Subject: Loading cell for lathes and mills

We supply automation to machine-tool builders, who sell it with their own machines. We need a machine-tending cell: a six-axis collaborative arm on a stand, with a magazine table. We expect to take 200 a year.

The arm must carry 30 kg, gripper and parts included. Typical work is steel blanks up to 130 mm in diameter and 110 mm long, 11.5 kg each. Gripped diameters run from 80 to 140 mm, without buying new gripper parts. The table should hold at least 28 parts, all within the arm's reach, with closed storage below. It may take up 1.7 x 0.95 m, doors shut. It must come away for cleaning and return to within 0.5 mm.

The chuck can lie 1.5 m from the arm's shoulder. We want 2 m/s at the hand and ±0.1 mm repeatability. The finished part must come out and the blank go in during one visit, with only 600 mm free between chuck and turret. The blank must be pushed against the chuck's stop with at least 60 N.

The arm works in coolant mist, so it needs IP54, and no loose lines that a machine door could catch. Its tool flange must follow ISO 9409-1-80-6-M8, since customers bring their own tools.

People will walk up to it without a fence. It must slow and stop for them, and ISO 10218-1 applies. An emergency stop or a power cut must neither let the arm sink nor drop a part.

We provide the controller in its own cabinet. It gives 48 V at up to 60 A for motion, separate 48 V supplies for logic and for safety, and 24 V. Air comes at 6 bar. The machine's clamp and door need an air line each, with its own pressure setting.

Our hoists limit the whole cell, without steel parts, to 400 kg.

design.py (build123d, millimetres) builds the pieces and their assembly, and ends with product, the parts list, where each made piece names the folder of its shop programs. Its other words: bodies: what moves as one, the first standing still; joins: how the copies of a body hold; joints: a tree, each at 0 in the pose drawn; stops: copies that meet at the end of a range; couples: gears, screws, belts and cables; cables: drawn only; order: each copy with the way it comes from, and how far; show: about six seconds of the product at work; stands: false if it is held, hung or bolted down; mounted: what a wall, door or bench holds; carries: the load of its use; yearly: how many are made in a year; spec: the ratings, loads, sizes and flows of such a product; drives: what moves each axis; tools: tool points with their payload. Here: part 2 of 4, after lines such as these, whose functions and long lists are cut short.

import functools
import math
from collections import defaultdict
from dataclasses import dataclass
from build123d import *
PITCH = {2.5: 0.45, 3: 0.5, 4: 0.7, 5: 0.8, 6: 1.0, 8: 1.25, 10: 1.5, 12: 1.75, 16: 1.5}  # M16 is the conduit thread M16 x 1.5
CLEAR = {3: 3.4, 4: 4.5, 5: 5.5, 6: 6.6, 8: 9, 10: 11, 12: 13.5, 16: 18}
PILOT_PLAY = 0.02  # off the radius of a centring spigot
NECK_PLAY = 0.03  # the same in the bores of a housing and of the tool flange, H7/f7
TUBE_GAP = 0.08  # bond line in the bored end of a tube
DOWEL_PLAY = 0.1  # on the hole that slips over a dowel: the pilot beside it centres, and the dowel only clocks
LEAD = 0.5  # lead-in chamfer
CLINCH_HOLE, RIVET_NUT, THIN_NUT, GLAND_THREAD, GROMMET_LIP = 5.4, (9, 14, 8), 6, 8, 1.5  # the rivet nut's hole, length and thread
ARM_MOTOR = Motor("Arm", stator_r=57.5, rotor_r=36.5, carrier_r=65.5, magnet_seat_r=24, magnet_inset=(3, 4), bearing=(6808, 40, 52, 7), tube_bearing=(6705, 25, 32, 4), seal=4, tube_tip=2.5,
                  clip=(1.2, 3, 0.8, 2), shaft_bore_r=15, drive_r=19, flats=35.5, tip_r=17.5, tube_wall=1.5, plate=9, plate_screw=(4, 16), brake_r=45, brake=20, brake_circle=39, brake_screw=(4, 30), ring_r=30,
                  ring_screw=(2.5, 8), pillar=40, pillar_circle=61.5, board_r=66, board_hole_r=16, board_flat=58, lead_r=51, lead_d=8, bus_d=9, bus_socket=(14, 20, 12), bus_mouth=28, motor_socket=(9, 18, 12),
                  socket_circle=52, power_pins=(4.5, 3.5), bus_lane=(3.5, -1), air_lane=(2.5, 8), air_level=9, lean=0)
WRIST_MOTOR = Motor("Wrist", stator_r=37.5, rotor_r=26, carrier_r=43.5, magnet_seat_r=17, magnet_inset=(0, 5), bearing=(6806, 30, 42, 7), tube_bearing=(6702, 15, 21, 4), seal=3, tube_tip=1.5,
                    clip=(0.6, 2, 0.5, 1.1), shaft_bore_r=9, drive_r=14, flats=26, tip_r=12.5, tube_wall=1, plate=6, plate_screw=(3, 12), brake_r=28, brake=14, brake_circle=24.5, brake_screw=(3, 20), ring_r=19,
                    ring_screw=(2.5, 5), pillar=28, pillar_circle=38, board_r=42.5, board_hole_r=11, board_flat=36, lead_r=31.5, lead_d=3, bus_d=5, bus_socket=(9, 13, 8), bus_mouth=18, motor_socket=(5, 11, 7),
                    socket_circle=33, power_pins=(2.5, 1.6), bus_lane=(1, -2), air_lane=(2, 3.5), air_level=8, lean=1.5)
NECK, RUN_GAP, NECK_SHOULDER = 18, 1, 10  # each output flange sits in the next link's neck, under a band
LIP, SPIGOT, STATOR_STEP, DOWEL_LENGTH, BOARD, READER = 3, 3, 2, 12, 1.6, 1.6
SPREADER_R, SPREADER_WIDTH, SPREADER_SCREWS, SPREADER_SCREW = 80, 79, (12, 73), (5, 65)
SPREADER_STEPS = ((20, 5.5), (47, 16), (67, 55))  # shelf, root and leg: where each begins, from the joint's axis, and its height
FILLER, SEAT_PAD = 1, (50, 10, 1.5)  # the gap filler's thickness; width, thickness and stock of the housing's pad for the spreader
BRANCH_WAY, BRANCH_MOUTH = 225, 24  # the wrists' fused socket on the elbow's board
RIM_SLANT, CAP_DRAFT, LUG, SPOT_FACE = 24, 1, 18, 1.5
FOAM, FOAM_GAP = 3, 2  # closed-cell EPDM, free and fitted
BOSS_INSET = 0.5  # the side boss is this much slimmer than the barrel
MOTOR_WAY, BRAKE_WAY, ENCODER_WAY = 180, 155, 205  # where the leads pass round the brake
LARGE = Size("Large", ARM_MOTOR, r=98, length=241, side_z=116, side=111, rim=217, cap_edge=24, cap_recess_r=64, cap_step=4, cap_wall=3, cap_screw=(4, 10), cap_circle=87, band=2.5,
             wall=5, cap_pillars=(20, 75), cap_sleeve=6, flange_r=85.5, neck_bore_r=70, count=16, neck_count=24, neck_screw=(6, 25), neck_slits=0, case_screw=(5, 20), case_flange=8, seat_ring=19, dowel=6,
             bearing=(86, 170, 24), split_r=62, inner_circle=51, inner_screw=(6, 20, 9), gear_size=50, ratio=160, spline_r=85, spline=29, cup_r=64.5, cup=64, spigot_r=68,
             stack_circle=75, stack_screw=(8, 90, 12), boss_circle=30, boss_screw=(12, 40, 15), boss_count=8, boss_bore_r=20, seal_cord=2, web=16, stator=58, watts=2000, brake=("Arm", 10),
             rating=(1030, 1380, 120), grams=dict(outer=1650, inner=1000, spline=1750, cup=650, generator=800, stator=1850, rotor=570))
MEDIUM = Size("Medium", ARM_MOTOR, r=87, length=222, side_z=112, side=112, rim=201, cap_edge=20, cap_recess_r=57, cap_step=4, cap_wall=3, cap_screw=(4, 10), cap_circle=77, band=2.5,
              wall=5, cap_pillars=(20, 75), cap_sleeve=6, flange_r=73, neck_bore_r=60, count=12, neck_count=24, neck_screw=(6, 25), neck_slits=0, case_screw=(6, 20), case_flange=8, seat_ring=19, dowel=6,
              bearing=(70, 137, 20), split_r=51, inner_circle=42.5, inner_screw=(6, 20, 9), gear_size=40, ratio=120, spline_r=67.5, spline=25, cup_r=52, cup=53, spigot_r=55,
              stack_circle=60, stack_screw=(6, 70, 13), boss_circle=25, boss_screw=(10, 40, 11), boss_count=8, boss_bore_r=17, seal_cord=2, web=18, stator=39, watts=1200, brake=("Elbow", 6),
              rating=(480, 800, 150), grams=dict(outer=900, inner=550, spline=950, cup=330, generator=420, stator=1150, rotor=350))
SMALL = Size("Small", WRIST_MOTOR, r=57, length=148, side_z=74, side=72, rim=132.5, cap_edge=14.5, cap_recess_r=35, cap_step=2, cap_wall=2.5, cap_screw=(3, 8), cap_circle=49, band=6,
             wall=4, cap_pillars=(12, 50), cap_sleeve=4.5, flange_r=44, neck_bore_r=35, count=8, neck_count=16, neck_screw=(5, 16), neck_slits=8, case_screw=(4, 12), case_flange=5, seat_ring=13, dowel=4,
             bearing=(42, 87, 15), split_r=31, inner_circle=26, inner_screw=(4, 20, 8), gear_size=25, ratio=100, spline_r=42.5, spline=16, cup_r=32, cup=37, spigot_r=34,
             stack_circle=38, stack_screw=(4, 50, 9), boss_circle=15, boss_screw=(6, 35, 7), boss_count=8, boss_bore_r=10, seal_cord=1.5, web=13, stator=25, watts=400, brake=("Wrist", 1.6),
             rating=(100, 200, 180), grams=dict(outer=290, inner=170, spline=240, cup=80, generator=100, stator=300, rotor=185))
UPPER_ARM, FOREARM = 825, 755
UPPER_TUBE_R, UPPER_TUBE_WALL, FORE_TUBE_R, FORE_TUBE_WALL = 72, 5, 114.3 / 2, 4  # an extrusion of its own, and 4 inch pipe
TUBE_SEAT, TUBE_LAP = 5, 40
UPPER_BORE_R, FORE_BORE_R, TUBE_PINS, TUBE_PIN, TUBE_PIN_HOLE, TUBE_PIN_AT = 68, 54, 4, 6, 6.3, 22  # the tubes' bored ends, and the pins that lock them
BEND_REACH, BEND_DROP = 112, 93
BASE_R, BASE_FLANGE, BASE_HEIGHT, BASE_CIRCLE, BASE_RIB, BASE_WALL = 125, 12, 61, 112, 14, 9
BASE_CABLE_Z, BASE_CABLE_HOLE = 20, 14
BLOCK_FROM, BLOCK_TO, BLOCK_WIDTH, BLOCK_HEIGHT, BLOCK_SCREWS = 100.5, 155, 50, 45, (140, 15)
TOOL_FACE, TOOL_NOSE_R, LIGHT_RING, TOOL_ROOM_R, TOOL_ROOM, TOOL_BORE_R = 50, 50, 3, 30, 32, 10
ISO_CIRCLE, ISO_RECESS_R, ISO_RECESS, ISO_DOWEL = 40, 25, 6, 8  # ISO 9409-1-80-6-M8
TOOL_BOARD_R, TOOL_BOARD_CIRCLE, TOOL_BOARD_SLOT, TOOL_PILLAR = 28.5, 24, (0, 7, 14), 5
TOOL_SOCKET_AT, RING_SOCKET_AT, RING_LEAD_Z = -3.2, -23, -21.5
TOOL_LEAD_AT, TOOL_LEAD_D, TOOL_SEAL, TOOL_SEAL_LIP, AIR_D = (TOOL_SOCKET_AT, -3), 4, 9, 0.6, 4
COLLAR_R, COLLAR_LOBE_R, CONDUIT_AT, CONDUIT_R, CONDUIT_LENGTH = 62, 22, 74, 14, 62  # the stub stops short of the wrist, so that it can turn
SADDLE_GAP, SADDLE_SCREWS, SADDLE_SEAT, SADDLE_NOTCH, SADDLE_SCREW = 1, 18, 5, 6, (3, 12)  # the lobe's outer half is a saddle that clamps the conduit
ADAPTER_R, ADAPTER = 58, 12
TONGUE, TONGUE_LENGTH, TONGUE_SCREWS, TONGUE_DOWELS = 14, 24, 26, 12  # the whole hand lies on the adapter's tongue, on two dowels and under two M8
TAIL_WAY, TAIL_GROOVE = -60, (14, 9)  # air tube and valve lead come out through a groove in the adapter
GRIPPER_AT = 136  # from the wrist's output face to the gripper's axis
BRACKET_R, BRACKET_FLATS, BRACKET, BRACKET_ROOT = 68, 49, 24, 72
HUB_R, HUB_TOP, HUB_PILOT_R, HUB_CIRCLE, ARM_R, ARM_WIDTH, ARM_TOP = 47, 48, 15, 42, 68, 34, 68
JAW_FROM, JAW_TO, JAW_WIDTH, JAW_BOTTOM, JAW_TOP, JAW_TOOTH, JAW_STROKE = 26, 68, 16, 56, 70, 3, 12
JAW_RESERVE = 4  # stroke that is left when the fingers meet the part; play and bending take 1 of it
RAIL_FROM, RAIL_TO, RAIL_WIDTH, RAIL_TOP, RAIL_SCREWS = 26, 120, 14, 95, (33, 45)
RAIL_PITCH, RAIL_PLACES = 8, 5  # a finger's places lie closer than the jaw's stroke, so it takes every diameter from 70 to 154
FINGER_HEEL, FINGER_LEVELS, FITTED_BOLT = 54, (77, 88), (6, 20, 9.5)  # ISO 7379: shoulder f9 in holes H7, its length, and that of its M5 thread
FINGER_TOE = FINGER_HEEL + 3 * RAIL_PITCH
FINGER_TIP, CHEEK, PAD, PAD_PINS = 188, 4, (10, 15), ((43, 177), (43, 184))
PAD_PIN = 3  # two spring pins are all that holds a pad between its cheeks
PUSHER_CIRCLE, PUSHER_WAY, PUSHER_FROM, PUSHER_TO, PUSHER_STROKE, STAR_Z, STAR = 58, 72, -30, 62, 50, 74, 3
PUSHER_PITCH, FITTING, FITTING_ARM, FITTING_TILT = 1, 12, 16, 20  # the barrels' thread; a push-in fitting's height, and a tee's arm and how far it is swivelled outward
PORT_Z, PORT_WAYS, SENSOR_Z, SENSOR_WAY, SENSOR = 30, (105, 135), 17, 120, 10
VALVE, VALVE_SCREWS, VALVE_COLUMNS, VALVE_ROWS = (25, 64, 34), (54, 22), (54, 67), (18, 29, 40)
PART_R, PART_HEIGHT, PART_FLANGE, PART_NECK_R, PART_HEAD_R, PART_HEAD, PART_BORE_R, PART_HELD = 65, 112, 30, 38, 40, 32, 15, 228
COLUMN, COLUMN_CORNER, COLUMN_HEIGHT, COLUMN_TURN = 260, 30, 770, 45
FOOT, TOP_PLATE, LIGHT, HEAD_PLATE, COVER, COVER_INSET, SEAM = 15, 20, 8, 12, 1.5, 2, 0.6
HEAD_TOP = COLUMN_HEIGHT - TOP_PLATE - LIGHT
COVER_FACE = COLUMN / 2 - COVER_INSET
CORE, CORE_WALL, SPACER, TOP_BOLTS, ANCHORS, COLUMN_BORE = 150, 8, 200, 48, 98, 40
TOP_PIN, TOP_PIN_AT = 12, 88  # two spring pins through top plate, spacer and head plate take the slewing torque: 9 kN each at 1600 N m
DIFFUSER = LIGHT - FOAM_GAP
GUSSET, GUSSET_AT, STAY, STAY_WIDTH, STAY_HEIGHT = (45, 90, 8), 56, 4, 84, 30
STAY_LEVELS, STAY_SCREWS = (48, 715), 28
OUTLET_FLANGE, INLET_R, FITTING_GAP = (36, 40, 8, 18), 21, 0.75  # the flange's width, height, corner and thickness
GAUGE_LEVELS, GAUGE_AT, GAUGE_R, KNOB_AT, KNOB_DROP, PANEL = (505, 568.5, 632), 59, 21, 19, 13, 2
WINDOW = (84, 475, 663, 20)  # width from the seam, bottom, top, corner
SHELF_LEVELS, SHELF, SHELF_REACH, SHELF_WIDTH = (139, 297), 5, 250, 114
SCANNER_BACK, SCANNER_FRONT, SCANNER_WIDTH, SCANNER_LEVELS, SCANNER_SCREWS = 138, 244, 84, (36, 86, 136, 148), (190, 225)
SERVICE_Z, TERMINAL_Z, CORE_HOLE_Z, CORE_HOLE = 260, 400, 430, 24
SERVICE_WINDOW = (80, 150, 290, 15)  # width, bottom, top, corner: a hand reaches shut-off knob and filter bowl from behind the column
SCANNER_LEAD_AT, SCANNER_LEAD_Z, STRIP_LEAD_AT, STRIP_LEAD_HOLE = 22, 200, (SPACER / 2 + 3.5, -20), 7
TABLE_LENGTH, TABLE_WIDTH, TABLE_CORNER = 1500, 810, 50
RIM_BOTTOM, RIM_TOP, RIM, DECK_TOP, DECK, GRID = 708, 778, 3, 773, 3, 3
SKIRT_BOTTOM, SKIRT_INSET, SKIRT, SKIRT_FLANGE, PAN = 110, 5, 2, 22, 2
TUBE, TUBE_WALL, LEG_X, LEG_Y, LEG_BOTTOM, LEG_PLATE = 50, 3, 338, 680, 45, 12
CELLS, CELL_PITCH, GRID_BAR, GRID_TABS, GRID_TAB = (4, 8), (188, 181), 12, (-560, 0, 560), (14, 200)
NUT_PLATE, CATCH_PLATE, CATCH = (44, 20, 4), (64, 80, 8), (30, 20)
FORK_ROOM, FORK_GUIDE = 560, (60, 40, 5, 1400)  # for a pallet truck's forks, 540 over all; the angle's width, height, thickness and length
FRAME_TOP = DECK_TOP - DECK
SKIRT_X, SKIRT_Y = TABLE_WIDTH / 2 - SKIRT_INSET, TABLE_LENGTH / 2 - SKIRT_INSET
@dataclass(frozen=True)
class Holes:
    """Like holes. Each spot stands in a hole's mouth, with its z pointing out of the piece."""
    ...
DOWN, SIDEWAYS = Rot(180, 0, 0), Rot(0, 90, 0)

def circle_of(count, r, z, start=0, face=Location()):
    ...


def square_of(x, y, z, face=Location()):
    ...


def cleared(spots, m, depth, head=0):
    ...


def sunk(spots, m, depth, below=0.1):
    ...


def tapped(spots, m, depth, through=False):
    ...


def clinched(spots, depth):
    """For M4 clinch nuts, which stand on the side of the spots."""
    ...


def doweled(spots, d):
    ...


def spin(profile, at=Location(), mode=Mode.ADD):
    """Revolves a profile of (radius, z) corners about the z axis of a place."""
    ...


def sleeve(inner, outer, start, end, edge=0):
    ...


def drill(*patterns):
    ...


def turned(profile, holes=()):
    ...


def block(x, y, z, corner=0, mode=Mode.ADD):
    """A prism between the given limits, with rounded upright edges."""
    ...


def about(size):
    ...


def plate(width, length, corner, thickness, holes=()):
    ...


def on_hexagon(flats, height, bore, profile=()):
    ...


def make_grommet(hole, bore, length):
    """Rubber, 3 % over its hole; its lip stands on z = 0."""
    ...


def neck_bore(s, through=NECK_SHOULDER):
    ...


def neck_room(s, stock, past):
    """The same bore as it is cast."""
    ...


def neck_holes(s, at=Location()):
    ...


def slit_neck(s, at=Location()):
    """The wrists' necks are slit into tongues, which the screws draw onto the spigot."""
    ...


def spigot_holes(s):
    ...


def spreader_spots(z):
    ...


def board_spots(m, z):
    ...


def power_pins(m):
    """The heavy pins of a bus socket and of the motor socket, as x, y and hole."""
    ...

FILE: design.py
def board_holes(m):
    bus, motor = power_pins(m)
    sockets = [*zip(socket_places(m), (bus, bus, motor)), *[(BRANCH_SOCKET, power_pins(WRIST_MOTOR)[0])] * (m is ARM_MOTOR)]
    pins = [Holes([Pos(*tuple((place * Pos(x, y)).position)[:2], BOARD) for x, y, _ in row], row[0][2], BOARD) for place, row in sockets]
    return [Holes(board_spots(m, BOARD), 3.2, BOARD), *pins]


def make_drive_board(m):
    with BuildPart() as piece:
        spin(sleeve(m.board_hole_r, m.board_r, 0, BOARD))
        split(bisect_by=Plane.YZ.offset(m.board_flat), keep=Keep.BOTTOM)  # the cable's way to the side boss
        drill(*board_holes(m))
    return piece.part


def socket_places(m):
    """On the drive board: the bus toward the wire tube and toward the side boss above; motor, brake and encoder below."""
    bus = m.bus_mouth + m.bus_socket[0] / 2
    below = [Rot(0, 0, way) * Pos(m.socket_circle, 0, 0) * DOWN for way in (MOTOR_WAY, BRAKE_WAY, ENCODER_WAY)]
    return [Pos(-bus, 0, BOARD), Pos(bus, 0, BOARD), *below]


BRANCH_SOCKET = Rot(0, 0, BRANCH_WAY) * Pos(BRANCH_MOUTH + WRIST_MOTOR.bus_socket[0] / 2, 0, BOARD)


def spreader_holes():
    return [cleared(spreader_spots(0), SPREADER_SCREW[0], SPREADER_STEPS[-1][1])]


def make_heat_spreader():
    """Takes the bridge's 27 W at most from under the transistors to the housing: 0.85 K/W with the gap filler, so the board stays within 25 K of it."""
    with BuildPart() as piece:
        for start, height in SPREADER_STEPS:
            block(about(SPREADER_WIDTH), (start, SPREADER_R), (-height, 0))
        spin(sleeve(0, SPREADER_R, -SPREADER_STEPS[-1][1], 0), mode=Mode.INTERSECT)
        drill(*spreader_holes())
    return piece.part


def make_gap_filler():
    """Laid on as a paste, it cures in whatever gap the pillars leave, and so doesn't bend the board."""
    with BuildPart() as piece:
        block(about(SPREADER_WIDTH), (SPREADER_STEPS[0][0], SPREADER_STEPS[1][0]), (0, FILLER), 3)
    return piece.part


def make_socket(length, width, height):
    """A board socket with its keyed, latching plug. A lead is threaded with bare crimped contacts, which then latch in the plug."""
    with BuildPart() as piece:
        block(about(length), about(width), (0, height - 1), 0.6)
        block(about(length * 0.6), about(width / 4), (height - 1, height))
    return piece.part


# ================================================================ base, tubes and elbow bend
def base_profile():
    s, root = LARGE, BASE_HEIGHT - NECK
    room = s.r - BASE_WALL
    return [(room + 1, 0), (BASE_R, 0, 1), (BASE_R, BASE_FLANGE), (s.r + 0.8, BASE_FLANGE, 2), (s.r, root), (s.neck_r, root), (s.neck_r, BASE_HEIGHT - RUN_GAP),
            (s.flange_r, BASE_HEIGHT - RUN_GAP, LEAD), (s.flange_r, root), (s.neck_bore_r, root), (s.neck_bore_r, root - NECK_SHOULDER), (room, root - NECK_SHOULDER, 3)]


def base_ribs():
    top = BASE_HEIGHT - NECK - 2
    with BuildPart() as rib:
        with BuildSketch(Plane.XY.offset(BASE_FLANGE - 1)):
            Polygon((LARGE.r - 5, -BASE_RIB / 2), (BASE_R - 2, -BASE_RIB / 2), (BASE_R - 2, BASE_RIB / 2), (LARGE.r - 5, BASE_RIB / 2), align=None)
        with BuildSketch(Plane.XY.offset(top)):
            Polygon((LARGE.r - 4, -2), (LARGE.r - 1, -2), (LARGE.r - 1, 2), (LARGE.r - 4, 2), align=None)
        loft()
    with BuildPart() as ribs:
        with Locations(*circle_of(6, 0, 0)[1:]):  # the connector block stands in the sixth place
            add(rib.part)
    return ribs.part


def base_bolts(z):
    return circle_of(6, BASE_CIRCLE, z, 30)


def base_dowel(z):
    return circle_of(1, BASE_CIRCLE, z, 180)


def base_holes():
    return [Holes(base_bolts(BASE_FLANGE), CLEAR[10], BASE_FLANGE, head=(18, SPOT_FACE)),
            doweled([spot * DOWN for spot in base_dowel(0)], 8),
            Holes([Pos(LARGE.r + 3, 0, BASE_CABLE_Z + 1) * SIDEWAYS], BASE_CABLE_HOLE, BASE_WALL + 6),
            *neck_holes(LARGE, Pos(0, 0, BASE_HEIGHT))]


def make_base():
    with BuildPart() as piece:
        spin(base_profile())
        add(base_ribs())
        drill(*base_holes())
    return piece.part


def make_base_grommet():
    """Closes the gap between the base and the connector block"""
    return make_grommet(BASE_CABLE_HOLE, ARM_MOTOR.bus_d + 0.2, BASE_WALL + 2)


def block_spots(z):
    return [Pos(BLOCK_SCREWS[0], way * BLOCK_SCREWS[1], z) for way in (1, -1)]


def connector_holes():
    return [cleared(block_spots(BLOCK_HEIGHT), 5, BLOCK_HEIGHT, BLOCK_HEIGHT - 20)]


def make_connector_block():
    with BuildPart() as piece:
        block((BLOCK_FROM + 2, BLOCK_TO), about(BLOCK_WIDTH), (0, BLOCK_HEIGHT), 5)
        fillet(piece.edges().group_by(Axis.Z)[-1], 2)
        spin(sleeve(0, BASE_R + 1, 0, BASE_FLANGE + 1), mode=Mode.SUBTRACT)
        for spot in base_bolts(0):
            spin(sleeve(0, 11, 0, BLOCK_HEIGHT), spot, Mode.SUBTRACT)
        drill(*connector_holes())
    return piece.part


def tube_pin_holes(r, z, depth, at=Location()):
    return Holes([at * spot for spot in circle_of(TUBE_PINS, r, z, 45, SIDEWAYS)], TUBE_PIN, depth, "reamed")


def tube_flange_profile(s, tube_r, wall, bore_r):
    spigot, lap, end = s.flange_r - NECK_PLAY, bore_r - TUBE_GAP, TUBE_SEAT + TUBE_LAP
    bore = min(math.floor(s.flange_r - spigot_holes(s)[0].depth - 2.5 * PITCH[s.neck_screw[0]]) - 3, bore_r - wall - 2)
    rim = [(s.r, 2), (tube_r + 2, TUBE_SEAT)] if s.r > tube_r else [(s.r, TUBE_SEAT)]
    return [(bore, -NECK, 1), (spigot, -NECK, LEAD), (spigot, 0), (s.r, 0), *rim, (lap, TUBE_SEAT), (lap, end, 1), (lap - wall, end), (lap - wall, TUBE_SEAT + 8), (bore, TUBE_SEAT)]


def tube_flange_holes(s, wall, bore_r):
    return [*spigot_holes(s), tube_pin_holes(bore_r, TUBE_SEAT + TUBE_PIN_AT, wall + 0.5)]


def make_tube_flange(s, tube_r, wall, bore_r):
    return turned(tube_flange_profile(s, tube_r, wall, bore_r), tube_flange_holes(s, wall, bore_r))


UPPER_TUBE, FORE_TUBE = (UPPER_TUBE_R, UPPER_TUBE_WALL, UPPER_BORE_R), (FORE_TUBE_R, FORE_TUBE_WALL, FORE_BORE_R)
UPPER_TUBE_LENGTH = UPPER_ARM - LARGE.side - MEDIUM.side - 2 * (NECK + TUBE_SEAT)
FORE_TUBE_LENGTH = FOREARM - BEND_REACH - SMALL.side - NECK - TUBE_SEAT
BEND_END = Plane((BEND_REACH, 0, -BEND_DROP), (0, 0, 1), (1, 0, 0)).location
BEND_SPIGOT_R = FORE_BORE_R - TUBE_GAP


def tube_end(r, wall, bore_r):
    """The bored end of a tube, from its mouth inward."""
    return [(bore_r + LEAD, 0), (bore_r, LEAD), (bore_r, TUBE_LAP + 1), (r - wall, TUBE_LAP + 1 + bore_r - r + wall)]


def tube_holes(r, wall, length):
    """They clear the pins: the bonding fixture alone sets the joints' axes parallel, and the adhesive fills the room round each pin."""
    return [Holes(tube_pin_holes(r, z, wall).spots, TUBE_PIN_HOLE, wall) for z in (TUBE_PIN_AT, length - TUBE_PIN_AT)]


def arm_tube(r, wall, bore_r, length):
    end = tube_end(r, wall, bore_r)
    return turned([(r, 0), (r, length), *[(x, length - z) for x, z in end], *reversed(end)], tube_holes(r, wall, length))


def make_upper_tube():
    return arm_tube(*UPPER_TUBE, UPPER_TUBE_LENGTH)


def make_forearm_tube():
    return arm_tube(*FORE_TUBE, FORE_TUBE_LENGTH)


@functools.cache
def bend_skin(inset=0):
    """Round sections that fan from the elbow's face to the forearm tube, between an inner and an outer quarter ellipse."""
    first, sections = MEDIUM.r - BOSS_INSET, []
    for k in range(7):
        sine, cosine = math.sin(math.radians(15 * k)), math.cos(math.radians(15 * k))
        inner = Vector(BEND_REACH - (BEND_REACH - first) * cosine, 0, -NECK - (BEND_DROP - FORE_TUBE_R - NECK) * sine)
        swell = 1 - math.cos(math.radians(90 * (k / 6) ** 1.25))
        outer = Vector(-first + (BEND_REACH + first) * swell, 0, -NECK - (BEND_DROP + FORE_TUBE_R - NECK) * (1 - (1 - swell) ** 2.4) ** (1 / 2.1))
        across = (inner - outer).normalized()
        half = (inner - outer).length / 2
        wide = first - (first - FORE_TUBE_R) * (k / 6) ** 1.6
        with BuildSketch(Plane((inner + outer) / 2, across, Vector(across.Z, 0, -across.X))) as section:
            Ellipse(half - inset + 0.01, min(wide, half) - inset)
        sections.append(section.sketch)
    with BuildPart() as skin:
        loft(sections)
    return skin.part


def bend_room(stock=0, past=1):
    s = MEDIUM
    with BuildPart() as room:
        add(bend_skin(s.wall))
        block(about(4 * s.r), about(4 * s.r), (-NECK - NECK_SHOULDER, 0), mode=Mode.SUBTRACT)
        spin(sleeve(0, 2 * s.r, -8, 1), BEND_END, Mode.SUBTRACT)
        spin(neck_room(s, stock, past))
        spin(sleeve(0, BEND_SPIGOT_R - s.wall, -9, TUBE_LAP + past), BEND_END)
    return room.part


def bend_pin_holes():
    return tube_pin_holes(FORE_BORE_R, TUBE_PIN_AT, MEDIUM.wall + 0.5, BEND_END)


def make_elbow_bend():
    with BuildPart() as piece:
        add(bend_skin())
        spin(sleeve(0, MEDIUM.neck_r, -NECK, -RUN_GAP))
        spin([(0, 0), (BEND_SPIGOT_R, 0), (BEND_SPIGOT_R, TUBE_LAP, 1), (0, TUBE_LAP)], BEND_END)
        add(bend_room(), mode=Mode.SUBTRACT)
        spin(neck_bore(MEDIUM), mode=Mode.SUBTRACT)
        drill(*neck_holes(MEDIUM), bend_pin_holes())
    return piece.part


# ================================================================ tool flange and gripper
def tool_flange_profile():
    s, step = SMALL, -NECK - 1
    return [(TOOL_BORE_R, ISO_RECESS - TOOL_FACE, 1), (ISO_RECESS_R, ISO_RECESS - TOOL_FACE), (ISO_RECESS_R, -TOOL_FACE, LEAD), (TOOL_NOSE_R - PILOT_PLAY, -TOOL_FACE, LEAD), (TOOL_NOSE_R - PILOT_PLAY, step),
            (s.r, step), (s.r, -NECK), (s.neck_r, -NECK), (s.neck_r, -RUN_GAP, 0.3), (s.flange_r, -RUN_GAP, LEAD), (s.flange_r, -NECK), (TOOL_ROOM_R, -NECK, LEAD), (TOOL_ROOM_R, -TOOL_ROOM), (TOOL_BORE_R, -TOOL_ROOM, 1)]


def iso_spots(z):
    return circle_of(6, ISO_CIRCLE, z, 30, DOWN)


def iso_dowel(z):
    return circle_of(1, ISO_CIRCLE, z, 0, DOWN)


def tool_board_spots(z):
    return circle_of(3, TOOL_BOARD_CIRCLE, z, 90)


def tool_flange_holes():
    return [tapped(iso_spots(-TOOL_FACE), 8, 14), doweled(iso_dowel(-TOOL_FACE), ISO_DOWEL), tapped(tool_board_spots(-TOOL_ROOM), 3, 7),
            Holes([Pos(-TOOL_NOSE_R, 0, RING_LEAD_Z) * Rot(0, -90, 0)], 3, TOOL_NOSE_R - TOOL_ROOM_R + 1), *neck_holes(SMALL)]


def make_tool_flange():
    with BuildPart() as piece:
        spin(tool_flange_profile())
        slit_neck(SMALL)
        drill(*tool_flange_holes())
    return piece.part


def make_tool_seal():
    """Shuts the flange's bore round air tube and valve lead; the adapter keeps it in. It is drawn free, 9 % over the bore"""
    r = 1.09 * TOOL_BORE_R
    with BuildPart() as piece:
        spin([(0, 0), (r + 1.5, 0), (r + 1.5, TOOL_SEAL_LIP), (r, TOOL_SEAL_LIP), (r, TOOL_SEAL_LIP + TOOL_SEAL, LEAD), (0, TOOL_SEAL_LIP + TOOL_SEAL)])
        drill(*[Holes([Pos(*lane) * DOWN], d, TOOL_SEAL_LIP + TOOL_SEAL) for lane, d in ((WRIST_MOTOR.air_lane, AIR_D), (TOOL_LEAD_AT, TOOL_LEAD_D))])
    return piece.part


def tool_board_holes():
    return [Holes(tool_board_spots(BOARD), 3.2, BOARD)]


def make_tool_board():
    with BuildPart() as piece:
        spin(sleeve(0, TOOL_BOARD_R, 0, BOARD))
        block(TOOL_BOARD_SLOT[:2], about(TOOL_BOARD_SLOT[2]), (0, BOARD), 1, Mode.SUBTRACT)  # the air tube passes here
        drill(*tool_board_holes())
    return piece.part


def tool_socket_places():
    """The bus and the light ring above, the valves below."""
    return [Pos(TOOL_SOCKET_AT, 0, BOARD), Pos(RING_SOCKET_AT, 0, BOARD), Pos(TOOL_SOCKET_AT, 0, 0) * DOWN]


def make_light_ring():
    return turned(sleeve(TOOL_NOSE_R + 0.05, SMALL.r, 0, LIGHT_RING))


COLLAR = TOOL_FACE - NECK - 1 - LIGHT_RING - 0.5


def saddle_spots(y):
    return [Pos(way * SADDLE_SCREWS, y, z) * Rot(-90, 0, 0) for way in (1, -1) for z in (COLLAR / 4, 3 * COLLAR / 4)]


def collar_holes():
    m, length = SADDLE_SCREW
    return [tapped(saddle_spots(CONDUIT_AT - SADDLE_GAP / 2), m, length - SADDLE_SEAT + 1), tapped([Pos(0, -COLLAR_R, COLLAR / 2) * Rot(90, 0, 0)], 6, COLLAR_R - TOOL_NOSE_R + 1, True)]


def collar_outline():
    with BuildSketch() as outline:
        Circle(COLLAR_R)
        Rectangle(2 * COLLAR_LOBE_R, CONDUIT_AT - SADDLE_GAP / 2, align=(Align.CENTER, Align.MIN))
        fillet(outline.vertices().filter_by(lambda v: 0 < v.Y < COLLAR_R), 12)
    return outline.sketch


def make_hose_collar():
    with BuildPart() as piece:
        extrude(collar_outline(), COLLAR)
        spin(sleeve(0, TOOL_NOSE_R + 0.03, 0, COLLAR), mode=Mode.SUBTRACT)
        spin(sleeve(0, CONDUIT_R, 0, COLLAR), Pos(0, CONDUIT_AT), Mode.SUBTRACT)
        drill(*collar_holes())
    return piece.part


def saddle_holes():
    return [cleared(saddle_spots(SADDLE_SEAT), SADDLE_SCREW[0], SADDLE_SEAT - SADDLE_GAP / 2)]


def saddle_outline():
    with BuildSketch() as outline:
        Circle(COLLAR_LOBE_R)
        split(bisect_by=Plane.XZ.offset(-SADDLE_GAP / 2), keep=Keep.BOTTOM)
    return outline.sketch


def make_conduit_saddle():
    with BuildPart() as piece:
        extrude(saddle_outline(), COLLAR)
        spin(sleeve(0, CONDUIT_R, 0, COLLAR), mode=Mode.SUBTRACT)
        for spot in saddle_spots(SADDLE_SEAT):  # a notch for each screw's head
            with BuildSketch(Plane(spot)) as notch:
                with Locations((math.copysign(SADDLE_NOTCH / 2, spot.position.X), 0)):
                    SlotCenterToCenter(SADDLE_NOTCH, SADDLE_NOTCH)
            extrude(notch.sketch, COLLAR_LOBE_R, mode=Mode.SUBTRACT)
        drill(*saddle_holes())
    return piece.part


def make_conduit_stub():
    ribs = [corner for k in range(8) for z in [CONDUIT_LENGTH - 4 * k] for corner in ((CONDUIT_R, z), (CONDUIT_R, z - 2), (CONDUIT_R - 0.8, z - 3))]
    return turned([(CONDUIT_R - 3, CONDUIT_LENGTH), *ribs, (CONDUIT_R, CONDUIT_LENGTH - 32), (CONDUIT_R, 0), (CONDUIT_R - 3, 0)])


def adapter_profile():
    pilot = ISO_RECESS_R - NECK_PLAY
    return [(TOOL_BORE_R - 1, -ADAPTER), (ADAPTER_R - 8, -ADAPTER), (ADAPTER_R, -4), (ADAPTER_R, 0, LEAD), (pilot, 0), (pilot, ISO_RECESS - 1, LEAD), (TOOL_BORE_R - 1, ISO_RECESS - 1, 1)]


def tongue_spots(apart):
    """On the tongue's underside."""
    return [Pos(-BRACKET / 2 - TONGUE, way * apart, -ADAPTER - TONGUE_LENGTH / 2) * Rot(0, -90, 0) for way in (1, -1)]


def adapter_holes():
    return [cleared(iso_spots(-ADAPTER), 8, ADAPTER, 8), Holes([spot * DOWN for spot in iso_dowel(0)], ISO_DOWEL + DOWEL_PLAY, DOWEL_LENGTH / 2 + 0.5, through=False),
            cleared(tongue_spots(TONGUE_SCREWS), 8, TONGUE), Holes(tongue_spots(TONGUE_DOWELS), 6, TONGUE, "reamed")]


def make_adapter():
    """It stays on the flange when the hand comes off, and then all six of its screws lie open."""
    width, depth = TAIL_GROOVE
    with BuildPart() as piece:
        spin(adapter_profile())
        block((-BRACKET / 2 - TONGUE, -BRACKET / 2), about(BRACKET_ROOT), (-ADAPTER - TONGUE_LENGTH, -ADAPTER), 1)
        with BuildSketch(Plane.XY.offset(-ADAPTER)) as groove:
            with PolarLocations(ADAPTER_R, 1, TAIL_WAY):
                Rectangle(2 * ADAPTER_R, width)
        extrude(groove.sketch, depth, mode=Mode.SUBTRACT)
        drill(*adapter_holes())
    return piece.part


ADAPTER_FACE = GRIPPER_AT - TOOL_FACE - ADAPTER
BRACKET_FOOT = ADAPTER_FACE - 0.5


def hub_spots(z):
    return circle_of(3, HUB_CIRCLE, z, 45)


def pusher_spots(z):
    return circle_of(3, PUSHER_CIRCLE, z, PUSHER_WAY)


def valve_spots(z):
    return [Pos(VALVE_SCREWS[0], way * VALVE_SCREWS[1], z) for way in (1, -1)]


def bracket_holes():
    both = lambda spots: spots + [Pos(spot.position.X, -spot.position.Y, spot.position.Z) for spot in spots]
    root = lambda apart: both([Pos(ADAPTER_FACE - TONGUE_LENGTH / 2, apart, BRACKET / 2)])
    return [tapped(both(hub_spots(BRACKET / 2)), 5, BRACKET, True), Holes(both(pusher_spots(BRACKET / 2)), 12, BRACKET, "tapped", fine=PUSHER_PITCH), tapped(valve_spots(BRACKET / 2), 3, BRACKET, True),
            tapped(root(TONGUE_SCREWS), 8, BRACKET, True), Holes(root(TONGUE_DOWELS), 6.1, BRACKET)]


def make_gripper_bracket():
    with BuildPart() as piece:
        with BuildSketch(Plane.XY.offset(-BRACKET / 2)) as outline:
            Circle(BRACKET_R)
            with PolarLocations(BRACKET_FLATS, 2, 120, 240):
                Rectangle(BRACKET_R, 2 * BRACKET_R, align=(Align.MIN, Align.CENTER), mode=Mode.SUBTRACT)
            Rectangle(BRACKET_FOOT, BRACKET_ROOT, align=(Align.MIN, Align.CENTER))
            fillet(outline.vertices().filter_by(lambda v: v.X < BRACKET_R), 10)
            Circle(HUB_PILOT_R, mode=Mode.SUBTRACT)
        extrude(amount=BRACKET)
        drill(*bracket_holes())
    return piece.part


def port_spots():
    return [Rot(0, 0, way) * Pos(HUB_R, 0, PORT_Z) * SIDEWAYS for way in PORT_WAYS]


SENSOR_SPOT = Rot(0, 0, SENSOR_WAY) * Pos(HUB_R, 0, SENSOR_Z) * SIDEWAYS


def gripper_holes():
    return [cleared(hub_spots(HUB_TOP), 5, HUB_TOP - BRACKET / 2), Holes([*port_spots(), SENSOR_SPOT], 5, 6, "tapped")]


def jaw_section(play):
    """The guide in which a jaw runs, with two teeth on each side."""
    half, tip = JAW_WIDTH / 2 - play, JAW_WIDTH / 2 + JAW_TOOTH - play
    teeth = [(z + play, z + JAW_TOOTH - play) for z in (JAW_BOTTOM, JAW_BOTTOM + 2 * JAW_TOOTH)]
    side = [corner for low, high in teeth for corner in ((half, low), (tip, low), (tip, high), (half, high))][1:] + [(half, JAW_TOP)]
    return side + [(-y, z) for y, z in reversed(side)]


def make_gripper():
    with BuildPart() as piece:
        spin([(0, BRACKET / 2 - SPIGOT), (HUB_PILOT_R - PILOT_PLAY, BRACKET / 2 - SPIGOT, LEAD), (HUB_PILOT_R - PILOT_PLAY, BRACKET / 2), (HUB_R, BRACKET / 2, 1), (HUB_R, HUB_TOP), (0, HUB_TOP)])
        with BuildSketch(Plane.XY.offset(HUB_TOP)):
            with PolarLocations(ARM_R / 2, 3):
                RectangleRounded(ARM_R, ARM_WIDTH, 2)
        extrude(amount=ARM_TOP - HUB_TOP)
        with BuildSketch(*[Plane(turn * Plane.YZ.offset(JAW_FROM - JAW_RESERVE).location) for turn in circle_of(3, 0, 0)]):
            Polygon(*jaw_section(0), align=None)
        extrude(amount=ARM_R, mode=Mode.SUBTRACT)
        drill(*gripper_holes())
    return piece.part


def rail_spots(z):
    return [Pos(r, 0, z) for r in RAIL_SCREWS]


def jaw_holes():
    return [Holes(rail_spots(JAW_TOP), 5, 11.5, "tapped")]

def make_jaw():
    with BuildPart() as piece:
        with BuildSketch(Plane.YZ.offset(JAW_FROM)):
            Polygon(*jaw_section(0.04), align=None)
        extrude(amount=JAW_TO - JAW_FROM)
        drill(*jaw_holes())
    return piece.part


def rail_section():
    half = RAIL_WIDTH / 2
    side = [(half, JAW_TOP), *[(half - cut, z + rise) for z in (JAW_TOP + 12.5, RAIL_TOP - 2.5) for cut, rise in ((0, -1.2), (0.8, -0.4), (0.8, 0.4), (0, 1.2))], (half, RAIL_TOP)]
    return side + [(-y, z) for y, z in reversed(side)]


def across(r, z, y):
    return Pos(r, y, z) * Rot(-90, 0, 0)


def finger_bolts(place):
    """At each place of a finger, its two bolts take one diagonal of the cheek's four holes, and at the next place the other."""
    return list(zip((FINGER_HEEL, FINGER_TOE), FINGER_LEVELS[::-1] if place % 2 else FINGER_LEVELS))


def rail_holes():
    spots = sorted({(r + place * RAIL_PITCH, z) for place in range(RAIL_PLACES) for r, z in finger_bolts(place)})
    return [sunk(rail_spots(RAIL_TOP), 5, RAIL_TOP - JAW_TOP), Holes([across(r, z, RAIL_WIDTH / 2) for r, z in spots], FITTED_BOLT[0], RAIL_WIDTH, "reamed")]


def make_jaw_rail():
    with BuildPart() as piece:
        with BuildSketch(Plane.YZ.offset(RAIL_FROM)):
            Polygon(*rail_section(), align=None)
        extrude(amount=RAIL_TO - RAIL_FROM)
        drill(*rail_holes())
    return piece.part


def cheek_holes():
    return [Holes([Pos(r, z, CHEEK) for r, z in finger_bolts(0) + finger_bolts(1)], FITTED_BOLT[0], CHEEK, "reamed"), Holes([Pos(r, z, CHEEK) for r, z in PAD_PINS], PAD_PIN, CHEEK, "reamed")]


def make_finger_cheek():
    heel, toe, (low, high) = FINGER_HEEL, FINGER_TOE, FINGER_LEVELS
    with BuildPart() as piece:
        with BuildSketch() as outline:
            Polygon((heel - 8, low - 6.5), (toe + 7, low - 6.5), (toe + 7, high + 7), (heel + 9, high + 12), (PART_NECK_R + 10, FINGER_TIP), (PART_NECK_R + 0.5, FINGER_TIP),
                    (heel - 10, high + 12), align=None)
            fillet(outline.vertices(), 2.5)
        extrude(amount=CHEEK)
        drill(*cheek_holes())
    return piece.part


def pad_holes():
    return [Holes([Pos(r, z, RAIL_WIDTH) for r, z in PAD_PINS], PAD_PIN, RAIL_WIDTH, "reamed")]


def make_finger_pad():
    with BuildPart() as piece:
        block((PART_NECK_R, PART_NECK_R + PAD[0]), (FINGER_TIP - PAD[1], FINGER_TIP), (0, RAIL_WIDTH))
        drill(*pad_holes())
    return piece.part


def barrel_holes():
    return [Holes([Pos(0, 0, PUSHER_FROM) * DOWN], 5, 5, "tapped")]


def make_pusher_barrel():
    """Its port is in the rear end. The thread sets its height, and a thin nut behind the bracket locks it."""
    return turned([(0, PUSHER_FROM), (6, PUSHER_FROM, 0.6), (6, PUSHER_TO - 12), (8, PUSHER_TO - 12, LEAD), (8, PUSHER_TO, 1), (3.04, PUSHER_TO), (3.04, PUSHER_FROM + 10), (0, PUSHER_FROM + 10)], barrel_holes())


def pusher_fittings():
    """In the barrels' ports, each with its inlet along x."""
    return [spot * Rot(0, 0, FITTING_TILT - 90) * DOWN for spot in pusher_spots(PUSHER_FROM)]


def rod_holes():
    return [Holes([Pos(0, 0, STAR_Z)], 3, 8, "tapped")]


def make_pusher_rod():
    return turned(sleeve(0, 3, PUSHER_FROM + 10, STAR_Z), rod_holes())


def star_holes():
    return [sunk(pusher_spots(STAR), 3, STAR)]


def make_pusher_star():
    with BuildPart() as piece:
        with BuildSketch():
            Circle(18)
            with PolarLocations(PUSHER_CIRCLE / 2, 3, PUSHER_WAY):
                SlotCenterToCenter(PUSHER_CIRCLE, 13)
        extrude(amount=STAR)
        drill(*star_holes())
    return piece.part


def on_valve(end, column, row):
    return Pos(VALVE_COLUMNS[column], end * VALVE[1] / 2, VALVE_ROWS[row]) * Rot(-90 * end, 0, 0)


VALVE_PORTS = {"supply": on_valve(1, 0, 1), "upper pusher": on_valve(1, 1, 0), "lower pusher": on_valve(-1, 1, 2),
               "upper shut": on_valve(-1, 0, 1), "upper open": on_valve(-1, 1, 1), "lower shut": on_valve(-1, 0, 0), "lower open": on_valve(-1, 1, 0)}
LEAD_PLUG, SENSOR_PLUG, LIMITER, SILENCER = on_valve(1, 0, 0), on_valve(-1, 0, 2), on_valve(1, 0, 2), on_valve(1, 1, 2)


def valve_holes():
    return [cleared(valve_spots(BRACKET / 2 + VALVE[2]), 3, VALVE[2], 12), Holes(list(VALVE_PORTS.values()), 5, 5, "tapped")]


def make_valve_terminal():
    """All four valves on one base. Ports and sockets stand on its two ends, which lie open; the sockets are drawn with their plugs"""
    with BuildPart() as piece:
        block((BRACKET_FOOT - VALVE[0], BRACKET_FOOT), about(VALVE[1]), (BRACKET / 2, BRACKET / 2 + VALVE[2]), 1)
        for spot, height in ((LEAD_PLUG, FITTING), (SENSOR_PLUG, FITTING), (LIMITER, 3), (SILENCER, 3)):
            spin([(0, 0), (4.5, 0), (4.5, height, 1), (0, height)], spot)
        drill(*valve_holes())
    return piece.part


def make_air_fitting():
    return turned([(1, -4), (2.5, -4), (2.5, 0), (4.5, 0), (4.5, 9), (3, 9), (3, 10.5), (4.8, 10.5), (4.8, FITTING), (1, FITTING)])


def make_swivel_fitting(arms):
    """A push-in elbow, or with two arms a tee. Its body turns on the stem, so that it can be aimed after tightening."""
    with BuildPart() as piece:
        add(on_hexagon(8, 5, 2, [(1, -4), (2.5, -4), (2.5, 0), (1, 0)]))
        spin(sleeve(0, 3.8, 5, FITTING + 3.8, LEAD))
        for way in circle_of(2, 0, FITTING, 0, SIDEWAYS)[:arms]:
            spin([(0, 0), (4.5, 0), (4.5, FITTING_ARM - 3), (3, FITTING_ARM - 3), (3, FITTING_ARM - 1.5), (4.8, FITTING_ARM - 1.5), (4.8, FITTING_ARM), (0, FITTING_ARM)], way)
    return piece.part


def make_jaw_sensor():
    """Reads the piston's place: open, shut on a part, or shut empty."""
    return on_hexagon(7, 2.5, 1, [(0, -5), (2.5, -5), (2.5, SENSOR - 2), (1.5, SENSOR), (0, SENSOR)])


def workpiece_profile():
    head = PART_HEIGHT - PART_HEAD
    return [(PART_BORE_R, 0), (PART_R, 0, 1), (PART_R, PART_FLANGE, 2), (PART_NECK_R, PART_FLANGE), (PART_NECK_R, head - 2), (PART_HEAD_R, head), (PART_HEAD_R, PART_HEIGHT, 1),
            (PART_HEAD_R - 6, PART_HEIGHT), (PART_BORE_R, PART_HEIGHT - 10)]


def make_workpiece():
    return turned(workpiece_profile())


def make_blank():
    return turned(sleeve(0, PART_R, 0, PART_HEIGHT))


# ================================================================ column: x and y run along its faces
FACES = circle_of(4, 0, 0)
CORE_TOP = HEAD_TOP - HEAD_PLATE


def on_face(x, y, z):
    return Pos(x, y, z) * SIDEWAYS


def through_middle(thickness):
    return Holes([Pos(0, 0, thickness)], COLUMN_BORE, thickness)


def foot_holes():
    return [cleared(square_of(ANCHORS, ANCHORS, FOOT), 16, FOOT), through_middle(FOOT)]


def make_foot_plate():
    return plate(COLUMN, COLUMN, COLUMN_CORNER, FOOT, foot_holes())


def unit_spots(x, z):
    return [on_face(x, y, z) for y in (-25, 25)]


def core_holes():
    """Screws of the service unit and the terminal box, and the way in for the arm's air. They are"""
    return [tapped(unit_spots(CORE / 2, SERVICE_Z) + unit_spots(CORE / 2, TERMINAL_Z), 5, CORE_WALL, True),
            Holes([FACES[2] * on_face(CORE / 2, 0, CORE_HOLE_Z)], CORE_HOLE, CORE_WALL)]


def square_tube(size, wall, start, end):
    block(about(size), about(size), (start, end), 2 * wall)
    block(about(size - 2 * wall), about(size - 2 * wall), (start, end), wall, Mode.SUBTRACT)


def make_column_core():
    with BuildPart() as piece:
        square_tube(CORE, CORE_WALL, FOOT, CORE_TOP)
        drill(*core_holes())
    return piece.part


def make_gusset():
    out, high, thickness = GUSSET
    with BuildPart() as piece:
        with BuildSketch():
            Polygon((10, 0), (out, 0), (out, 10), (10, high), (0, high), (0, 10), align=None)
        extrude(amount=thickness)
    return piece.part


def top_pin_holes(thickness):
    return Holes(circle_of(2, TOP_PIN_AT, thickness), TOP_PIN, thickness)


def make_spring_pin(d, wall, length, lead):
    """ISO 8752, as it sits in its holes. Its slit is left out"""
    return turned(sleeve(d / 2 - wall, d / 2 + 0.02, 0, length, lead))


def head_holes():
    return [tapped(square_of(TOP_BOLTS, TOP_BOLTS, HEAD_PLATE), 12, HEAD_PLATE, True), through_middle(HEAD_PLATE), Holes([Pos(*STRIP_LEAD_AT) * DOWN], STRIP_LEAD_HOLE, HEAD_PLATE), top_pin_holes(HEAD_PLATE)]


def make_head_plate():
    inset = COVER_INSET + COVER + 0.5
    return plate(COLUMN - 2 * inset, COLUMN - 2 * inset, COLUMN_CORNER - inset, HEAD_PLATE, head_holes())


def make_spacer_plate():
    """It is only blackened, and the plates on both sides of it are bare under it, so that no coat creeps in the clamp."""
    return plate(SPACER, SPACER, 20, LIGHT, [cleared(square_of(TOP_BOLTS, TOP_BOLTS, LIGHT), 12, LIGHT), through_middle(LIGHT), top_pin_holes(LIGHT)])


def frame_of(outer, inner, corner, height):
    with BuildPart() as piece:
        block(about(outer), about(outer), (0, height), corner)
        block(about(inner), about(inner), (0, height), corner - (outer - inner) / 2, Mode.SUBTRACT)
    return piece.part


def make_light_strip():
    return frame_of(SPACER + 4, SPACER + 0.1, 22, LIGHT - 0.5)


def light_frame(height):
    return frame_of(COLUMN - 8, COLUMN - 32, COLUMN_CORNER - 4, height)


def make_diffuser():
    """Lower than the spacer, so that it carries none of the clamp."""
    return light_frame(DIFFUSER)


def make_diffuser_gasket():
    """Shuts the gap to the top plate"""
    return light_frame(FOAM)


def top_plate_holes():
    square = lambda spots: [Rot(0, 0, -COLUMN_TURN) * spot for spot in spots]
    return [sunk(square_of(TOP_BOLTS, TOP_BOLTS, TOP_PLATE), 12, TOP_PLATE, 0.3), tapped(square(base_bolts(TOP_PLATE)), 10, TOP_PLATE, True),
            tapped(square(block_spots(TOP_PLATE)), 5, 11), Holes(square(base_dowel(TOP_PLATE)), 8, TOP_PLATE, "reamed"), top_pin_holes(TOP_PLATE), through_middle(TOP_PLATE)]


def make_top_plate():
    return plate(COLUMN, COLUMN, COLUMN_CORNER, TOP_PLATE, top_plate_holes())


def stay_holes():
    face = COVER_FACE - COVER
    return [tapped([on_face(face, way * STAY_SCREWS, 0) for way in (1, -1)], 4, STAY, True), tapped([on_face(face, 0, 0)], 16, STAY, True)]


def make_cover_stay():
    """Carries the edges of two covers, and a conduit fitting between them. It is"""
    face = COVER_FACE - COVER
    with BuildPart() as piece:
        block((0, face), about(STAY_WIDTH), about(STAY_HEIGHT), 2 * STAY)
        block((0, face - STAY), about(STAY_WIDTH - 2 * STAY), about(STAY_HEIGHT), STAY, Mode.SUBTRACT)
        split(bisect_by=Plane.YZ.offset(CORE / 2), keep=Keep.TOP)
        drill(*stay_holes())
    return piece.part


def cover_holes():
    spots = [spot for z in STAY_LEVELS for spot in (on_face(COVER_FACE, STAY_SCREWS, z), FACES[1] * on_face(COVER_FACE, -STAY_SCREWS, z))]
    return [cleared(spots, 4, COVER)]


@functools.cache
def cover_blank():
    """A corner cover, from the middle of the face +x to the middle of the face +y."""
    span, corner = (FOOT + 1, HEAD_TOP), COLUMN_CORNER - COVER_INSET
    with BuildPart() as piece:
        block(about(2 * COVER_FACE), about(2 * COVER_FACE), span, corner)
        block(about(2 * (COVER_FACE - COVER)), about(2 * (COVER_FACE - COVER)), span, corner - COVER, Mode.SUBTRACT)
        block((SEAM / 2, COLUMN), (SEAM / 2, COLUMN), span, mode=Mode.INTERSECT)
        drill(*cover_holes())
    return piece.part


def notched_cover(outlet=None, inlet=None):
    """On the faces named, notches in the seam clear the conduit fittings all round, so that a cover comes off with the lines connected.
    The service window lies over the inlet."""
    face = lambda k, z: Plane(FACES[k] * on_face(COVER_FACE, 0, z))
    with BuildPart() as piece:
        add(cover_blank())
        if outlet is not None:
            width, height, corner, _ = OUTLET_FLANGE
            with BuildSketch(face(outlet, STAY_LEVELS[1])):
                RectangleRounded(height + 2 * FITTING_GAP, width + 2 * FITTING_GAP, corner + FITTING_GAP)
        if inlet is not None:
            width, bottom, top, corner = SERVICE_WINDOW
            with BuildSketch(face(inlet, STAY_LEVELS[0])):
                Circle(INLET_R + FITTING_GAP)
            with BuildSketch(face(inlet, (bottom + top) / 2)):
                RectangleRounded(top - bottom, width, corner)
        extrude(amount=-COVER, mode=Mode.SUBTRACT)
    return piece.part


def make_front_cover():
    return notched_cover(outlet=1)


def make_side_cover():
    with BuildPart() as piece:
        add(notched_cover(outlet=0, inlet=1))
        cut_scanner_window()
    return piece.part


def make_rear_cover():
    return notched_cover(inlet=0)


SCANNER_WINDOW = 62  # from the seams to the edges of the scanner's window


def cut_scanner_window():
    block((SCANNER_WINDOW, COLUMN), (SCANNER_WINDOW, COLUMN), (SHELF_LEVELS[0] + SHELF, SHELF_LEVELS[1]), mode=Mode.SUBTRACT)


def make_gauge_cover():
    width, bottom, top, corner = WINDOW
    with BuildPart() as piece:
        add(cover_blank())
        with BuildSketch(Plane.XZ.offset(-COVER_FACE)):
            with Locations((0, (bottom + top) / 2)):
                RectangleRounded(2 * width, top - bottom, corner)
        extrude(amount=COVER, mode=Mode.SUBTRACT)
        cut_scanner_window()
    return piece.part


def gauge_spots(z):
    return [Pos(-GAUGE_AT, level, z) for level in GAUGE_LEVELS]


def knob_spots(z):
    return [Pos(-KNOB_AT, level - KNOB_DROP, z) for level in GAUGE_LEVELS]


def make_gauge_panel():
    width, bottom, top, _ = WINDOW
    with BuildPart() as piece:
        block((-width - 12, -SEAM / 2), (bottom - 14, top + 14), (0, PANEL), 2)
        drill(Holes(gauge_spots(PANEL), 2 * GAUGE_R - 3.6, PANEL), Holes(knob_spots(PANEL), 16.5, PANEL))
    return piece.part


def make_gauge():
    """The dial sits behind a bezel; a clamp ring holds it in the panel."""
    with BuildPart() as piece:
        spin([(0, -PANEL - 30), (5, -PANEL - 30), (5, -PANEL - 20), (GAUGE_R - 2, -PANEL - 20), (GAUGE_R - 2, 0), (GAUGE_R, 0), (GAUGE_R, 6, 1), (GAUGE_R - 2, 6), (GAUGE_R - 2, 4), (0, 4)])
        with BuildSketch(Plane.XY.offset(4)):
            with PolarLocations(GAUGE_R - 5.5, 7, -45, 315):
                Rectangle(4, 0.8)
        extrude(amount=-0.4, mode=Mode.SUBTRACT)
        with BuildSketch(Plane.XY.offset(4)):
            Polygon((-9, -10), (4, 2), (2, 4), align=None)
        extrude(amount=1)
    return piece.part


def make_regulator():
    with BuildPart() as piece:
        block(about(26), about(26), (-PANEL - 30, -PANEL), 3)
        spin([(0, -PANEL), (8, -PANEL), (8, 8), (4, 8), (4, 20), (0, 20)])
    return piece.part


def make_regulator_nut():
    return turned(sleeve(8, 13.5, 0, 7, 1))


def make_regulator_knob():
    return turned([(3.98, 9), (11, 9), (10, 33, 2), (0, 33), (0, 20), (3.98, 20)])


def scanner_spots(z, face=DOWN):
    return [Pos(x, 0, z) * face for x in SCANNER_SCREWS]


def shelf_holes():
    return [cleared(scanner_spots(0), 5, SHELF)]


def scanner_plate(holes=()):
    """Shelf and roof reach out along x from the column's corner, which they fit round."""
    with BuildPart() as piece:
        with BuildSketch() as outline:
            root = COVER_FACE * math.sqrt(2) - SHELF_WIDTH / 2
            Polygon((root - 2, -SHELF_WIDTH / 2 - 1), (SHELF_REACH, 10 - SHELF_WIDTH / 2), (SHELF_REACH, SHELF_WIDTH / 2 - 10), (root - 2, SHELF_WIDTH / 2 + 1), align=None)
            fillet(outline.vertices().group_by(Axis.X)[-1], 36)
            RectangleRounded(2 * COVER_FACE, 2 * COVER_FACE, COLUMN_CORNER - COVER_INSET, rotation=45, mode=Mode.SUBTRACT)
            Rectangle(2 * root + 6, 2 * SHELF_WIDTH, mode=Mode.SUBTRACT)
        extrude(amount=SHELF)
        drill(*holes)
    return piece.part


def make_scanner_shelf():
    return scanner_plate(shelf_holes())


def make_scanner_roof():
    return scanner_plate()


SCANNER_MIDDLE = SCANNER_FRONT - SCANNER_WIDTH / 2 - 8


def scanner_holes():
    return [Holes(scanner_spots(0), 5, 10, "tapped")]


def make_scanner_base():
    with BuildPart() as piece:
        block((SCANNER_BACK, SCANNER_FRONT), about(SCANNER_WIDTH), (0, SCANNER_LEVELS[0]), 10)
        chamfer(piece.edges().group_by(Axis.Z)[0], 4)
        drill(*scanner_holes())
        for x, z in ((SCANNER_BACK + 14, 14), (SCANNER_BACK + 14, 27), (SCANNER_FRONT - 16, 12)):  # the sunk screws of its case
            for way in (1, -1):
                spot = Pos(x, way * SCANNER_WIDTH / 2, z) * Rot(-90 * way, 0, 0)
                spin([(0, 0), (4, 0), (4, -3), (3, -3), (3, -1), (1.2, -1), (1.2, -2.5), (0, -2.5)], spot, Mode.SUBTRACT)
    return piece.part


GLAND_SPOT = Pos(SCANNER_BACK, -SCANNER_LEAD_AT, SCANNER_LEAD_Z - SHELF_LEVELS[0] - SHELF) * Rot(0, -90, 0)
GLAND_HOLE = Holes([GLAND_SPOT], 12, GLAND_THREAD + 2, "tapped")


def make_scanner_housing():
    low, shoulder, window, top = SCANNER_LEVELS
    with BuildPart() as piece:
        block((SCANNER_BACK, SCANNER_FRONT - 2), about(SCANNER_WIDTH), (low, shoulder), 10)
        block((SCANNER_FRONT - 3.5, SCANNER_FRONT), about(SCANNER_WIDTH - 28), (low + 8, shoulder - 8), mode=Mode.SUBTRACT)  # its display
        spin(sleeve(0, 8, shoulder, window), Pos(SCANNER_MIDDLE, 0))
        spin([(0, window), (SCANNER_WIDTH / 2 - 8, window), (SCANNER_WIDTH / 2, window + 6), (SCANNER_WIDTH / 2, top, 1), (0, top)], Pos(SCANNER_MIDDLE, 0))
        drill(GLAND_HOLE)
    return piece.part


def make_scanner_hood():
    _, shoulder, window, _ = SCANNER_LEVELS
    with BuildPart() as piece:
        block((SCANNER_BACK, SCANNER_FRONT - 3), about(SCANNER_WIDTH), (shoulder, shoulder + 9), 10)
        spin([(0, shoulder + 9), (SCANNER_WIDTH / 2 - 0.5, shoulder + 9), (SCANNER_WIDTH / 2 - 2, shoulder + 18), (28, window - 14), (28, window), (0, window)], Pos(SCANNER_MIDDLE, 0))
        block((SCANNER_BACK, SCANNER_BACK + 16), about(50), (shoulder + 9, window), 4)
        spin(sleeve(0, 8, shoulder, window), Pos(SCANNER_MIDDLE, 0), Mode.SUBTRACT)
    return piece.part


def conduit_fitting(body, nose, r):
    """Its shoulder bears on the cover stay, at z = 0."""
    return [(6, -8), (8, -8), (8, 0), (r, 0, 1), (r, body, 2), (r - 4, body), (r - 4.5, nose, 1), (r - 8, nose), (r - 8, body), (6, body)]


def make_outlet_fitting():
    width, height, corner, thickness = OUTLET_FLANGE
    with BuildPart() as piece:
        block(about(height), about(width), (0, thickness), corner)
        fillet(piece.edges().group_by(Axis.Z)[-1], 1.5)
        spin(sleeve(0, 6, 0, thickness), mode=Mode.SUBTRACT)
        spin(conduit_fitting(46, 76, 16))
    return piece.part


def make_inlet_fitting():
    return turned(conduit_fitting(62, 110, INLET_R))


def unit_holes(z):
    return [cleared(unit_spots(CORE / 2 + 36, z), 5, 36, 24)]


def make_service_unit():
    """Shut-off valve with its lockable knob, filter with its bowl and drain, and pressure switch"""
    with BuildPart() as piece:
        block((CORE / 2, CORE / 2 + 36), about(70), (SERVICE_Z - 20, SERVICE_Z + 20), 3)
        spin(sleeve(0, 14, SERVICE_Z - 60, SERVICE_Z - 20, 2), Pos(CORE / 2 + 18, 0))
        spin(sleeve(0, 4, SERVICE_Z - 68, SERVICE_Z - 60), Pos(CORE / 2 + 18, 0))
        spin([(0, 0), (8, 0), (8, 4), (15, 4), (14, 16, 1), (0, 16)], on_face(CORE / 2 + 36, 0, SERVICE_Z))
        drill(*unit_holes(SERVICE_Z))
    return piece.part


def make_terminal_box():
    with BuildPart() as piece:
        block((CORE / 2, CORE / 2 + 36), about(70), (TERMINAL_Z - 25, TERMINAL_Z + 25), 3)
        drill(*unit_holes(TERMINAL_Z))
    return piece.part


# ================================================================ table: its origin is on the floor under its middle
LONG_RAIL, CROSS_RAIL, LEG = 2 * LEG_Y - TUBE, 2 * LEG_X - TUBE, FRAME_TOP - LEG_BOTTOM - LEG_PLATE
DECK_SCREWS = [k * 3 * CELL_PITCH[1] for k in (-1, 0, 1)]  # under bars of the grid
SKIRT_CORNER = TABLE_CORNER - SKIRT_INSET
CATCH_Z = FRAME_TOP - TUBE - CATCH_PLATE[2] - CATCH[1]


def frame_tube(length, holes=()):
    with BuildPart() as piece:
        square_tube(TUBE, TUBE_WALL, *about(length))
        drill(*holes)
    return piece.part


def make_leg():
    return frame_tube(LEG)


def top_rail_holes():
    return [Holes([on_face(TUBE / 2, 0, z) for z in DECK_SCREWS], RIVET_NUT[0], TUBE_WALL)]


def make_top_rail():
    return frame_tube(LONG_RAIL, top_rail_holes())


def make_bottom_rail():
    return frame_tube(LONG_RAIL)


def make_cross_rail():
    return frame_tube(CROSS_RAIL)


def leg_plate_holes():
    return [tapped([Pos(0, 0, LEG_PLATE)], 12, LEG_PLATE, True)]


def make_leg_plate():
    return plate(TUBE, TUBE, 2 * TUBE_WALL, LEG_PLATE, leg_plate_holes())


def end_spots(z, face=Location()):
    return [Pos(x, SKIRT_Y - SKIRT_FLANGE + 8, z) * face for x in (-280, 0, 280)]


def back_spots(z, face=Location()):
    return [Pos(SKIRT_FLANGE - 8 - SKIRT_X, y, z) * face for y in (-560, -190, 190, 560)]


def skirt_spots(z, face=Location()):
    return end_spots(z, face) + [FACES[2] * spot for spot in end_spots(z, face)] + back_spots(z, face)


def catch_spots(z):
    return [Pos(SKIRT_X - 18, way * 30, z) * DOWN for way in (1, -1)]


def pan_holes():
    return [clinched(skirt_spots(PAN), PAN)]


def make_floor_pan():
    inset = 2 * SKIRT + 1
    with BuildPart() as piece:
        block(about(2 * (SKIRT_X - inset)), about(2 * (SKIRT_Y - inset)), (0, PAN), SKIRT_CORNER - inset)
        with BuildSketch():
            with Locations(*square_of(LEG_X, LEG_Y, 0)):
                RectangleRounded(TUBE + 0.6, TUBE + 0.6, TUBE_WALL)
        extrude(amount=PAN, mode=Mode.SUBTRACT)
        drill(*pan_holes())
    return piece.part


def make_fork_guide():
    """The forks lift under its flat leg, and the upright one keeps them in place."""
    width, height, thickness, length = FORK_GUIDE
    with BuildPart() as piece:
        block((-width, 0), about(length), (-thickness, 0))
        block((-thickness, 0), about(length), (-height, 0))
    return piece.part


def grid_spots(z):
    return square_of(TABLE_WIDTH / 2 - 19, TABLE_LENGTH / 2 - 34, z) + [Pos(way * (TABLE_WIDTH / 2 - 35), 0, z) for way in (1, -1)]


def deck_holes():
    return [cleared([Pos(i * LEG_X, y, DECK) for i in (1, -1) for y in DECK_SCREWS], 6, DECK), cleared(skirt_spots(DECK), 4, DECK), clinched([spot * DOWN for spot in grid_spots(0)], DECK)]


def make_deck():
    return plate(TABLE_WIDTH - 2 * RIM, TABLE_LENGTH - 2 * RIM, TABLE_CORNER - RIM, DECK, deck_holes())


def make_rim_half():
    with BuildPart() as piece:
        block(about(TABLE_WIDTH), about(TABLE_LENGTH), (RIM_BOTTOM, RIM_TOP), TABLE_CORNER)
        block(about(TABLE_WIDTH - 2 * RIM), about(TABLE_LENGTH - 2 * RIM), (RIM_BOTTOM, RIM_TOP), TABLE_CORNER - RIM, Mode.SUBTRACT)
        split(bisect_by=Plane.XZ, keep=Keep.BOTTOM)
    return piece.part


def grid_holes():
    return [sunk(grid_spots(GRID), 4, GRID, 0)]
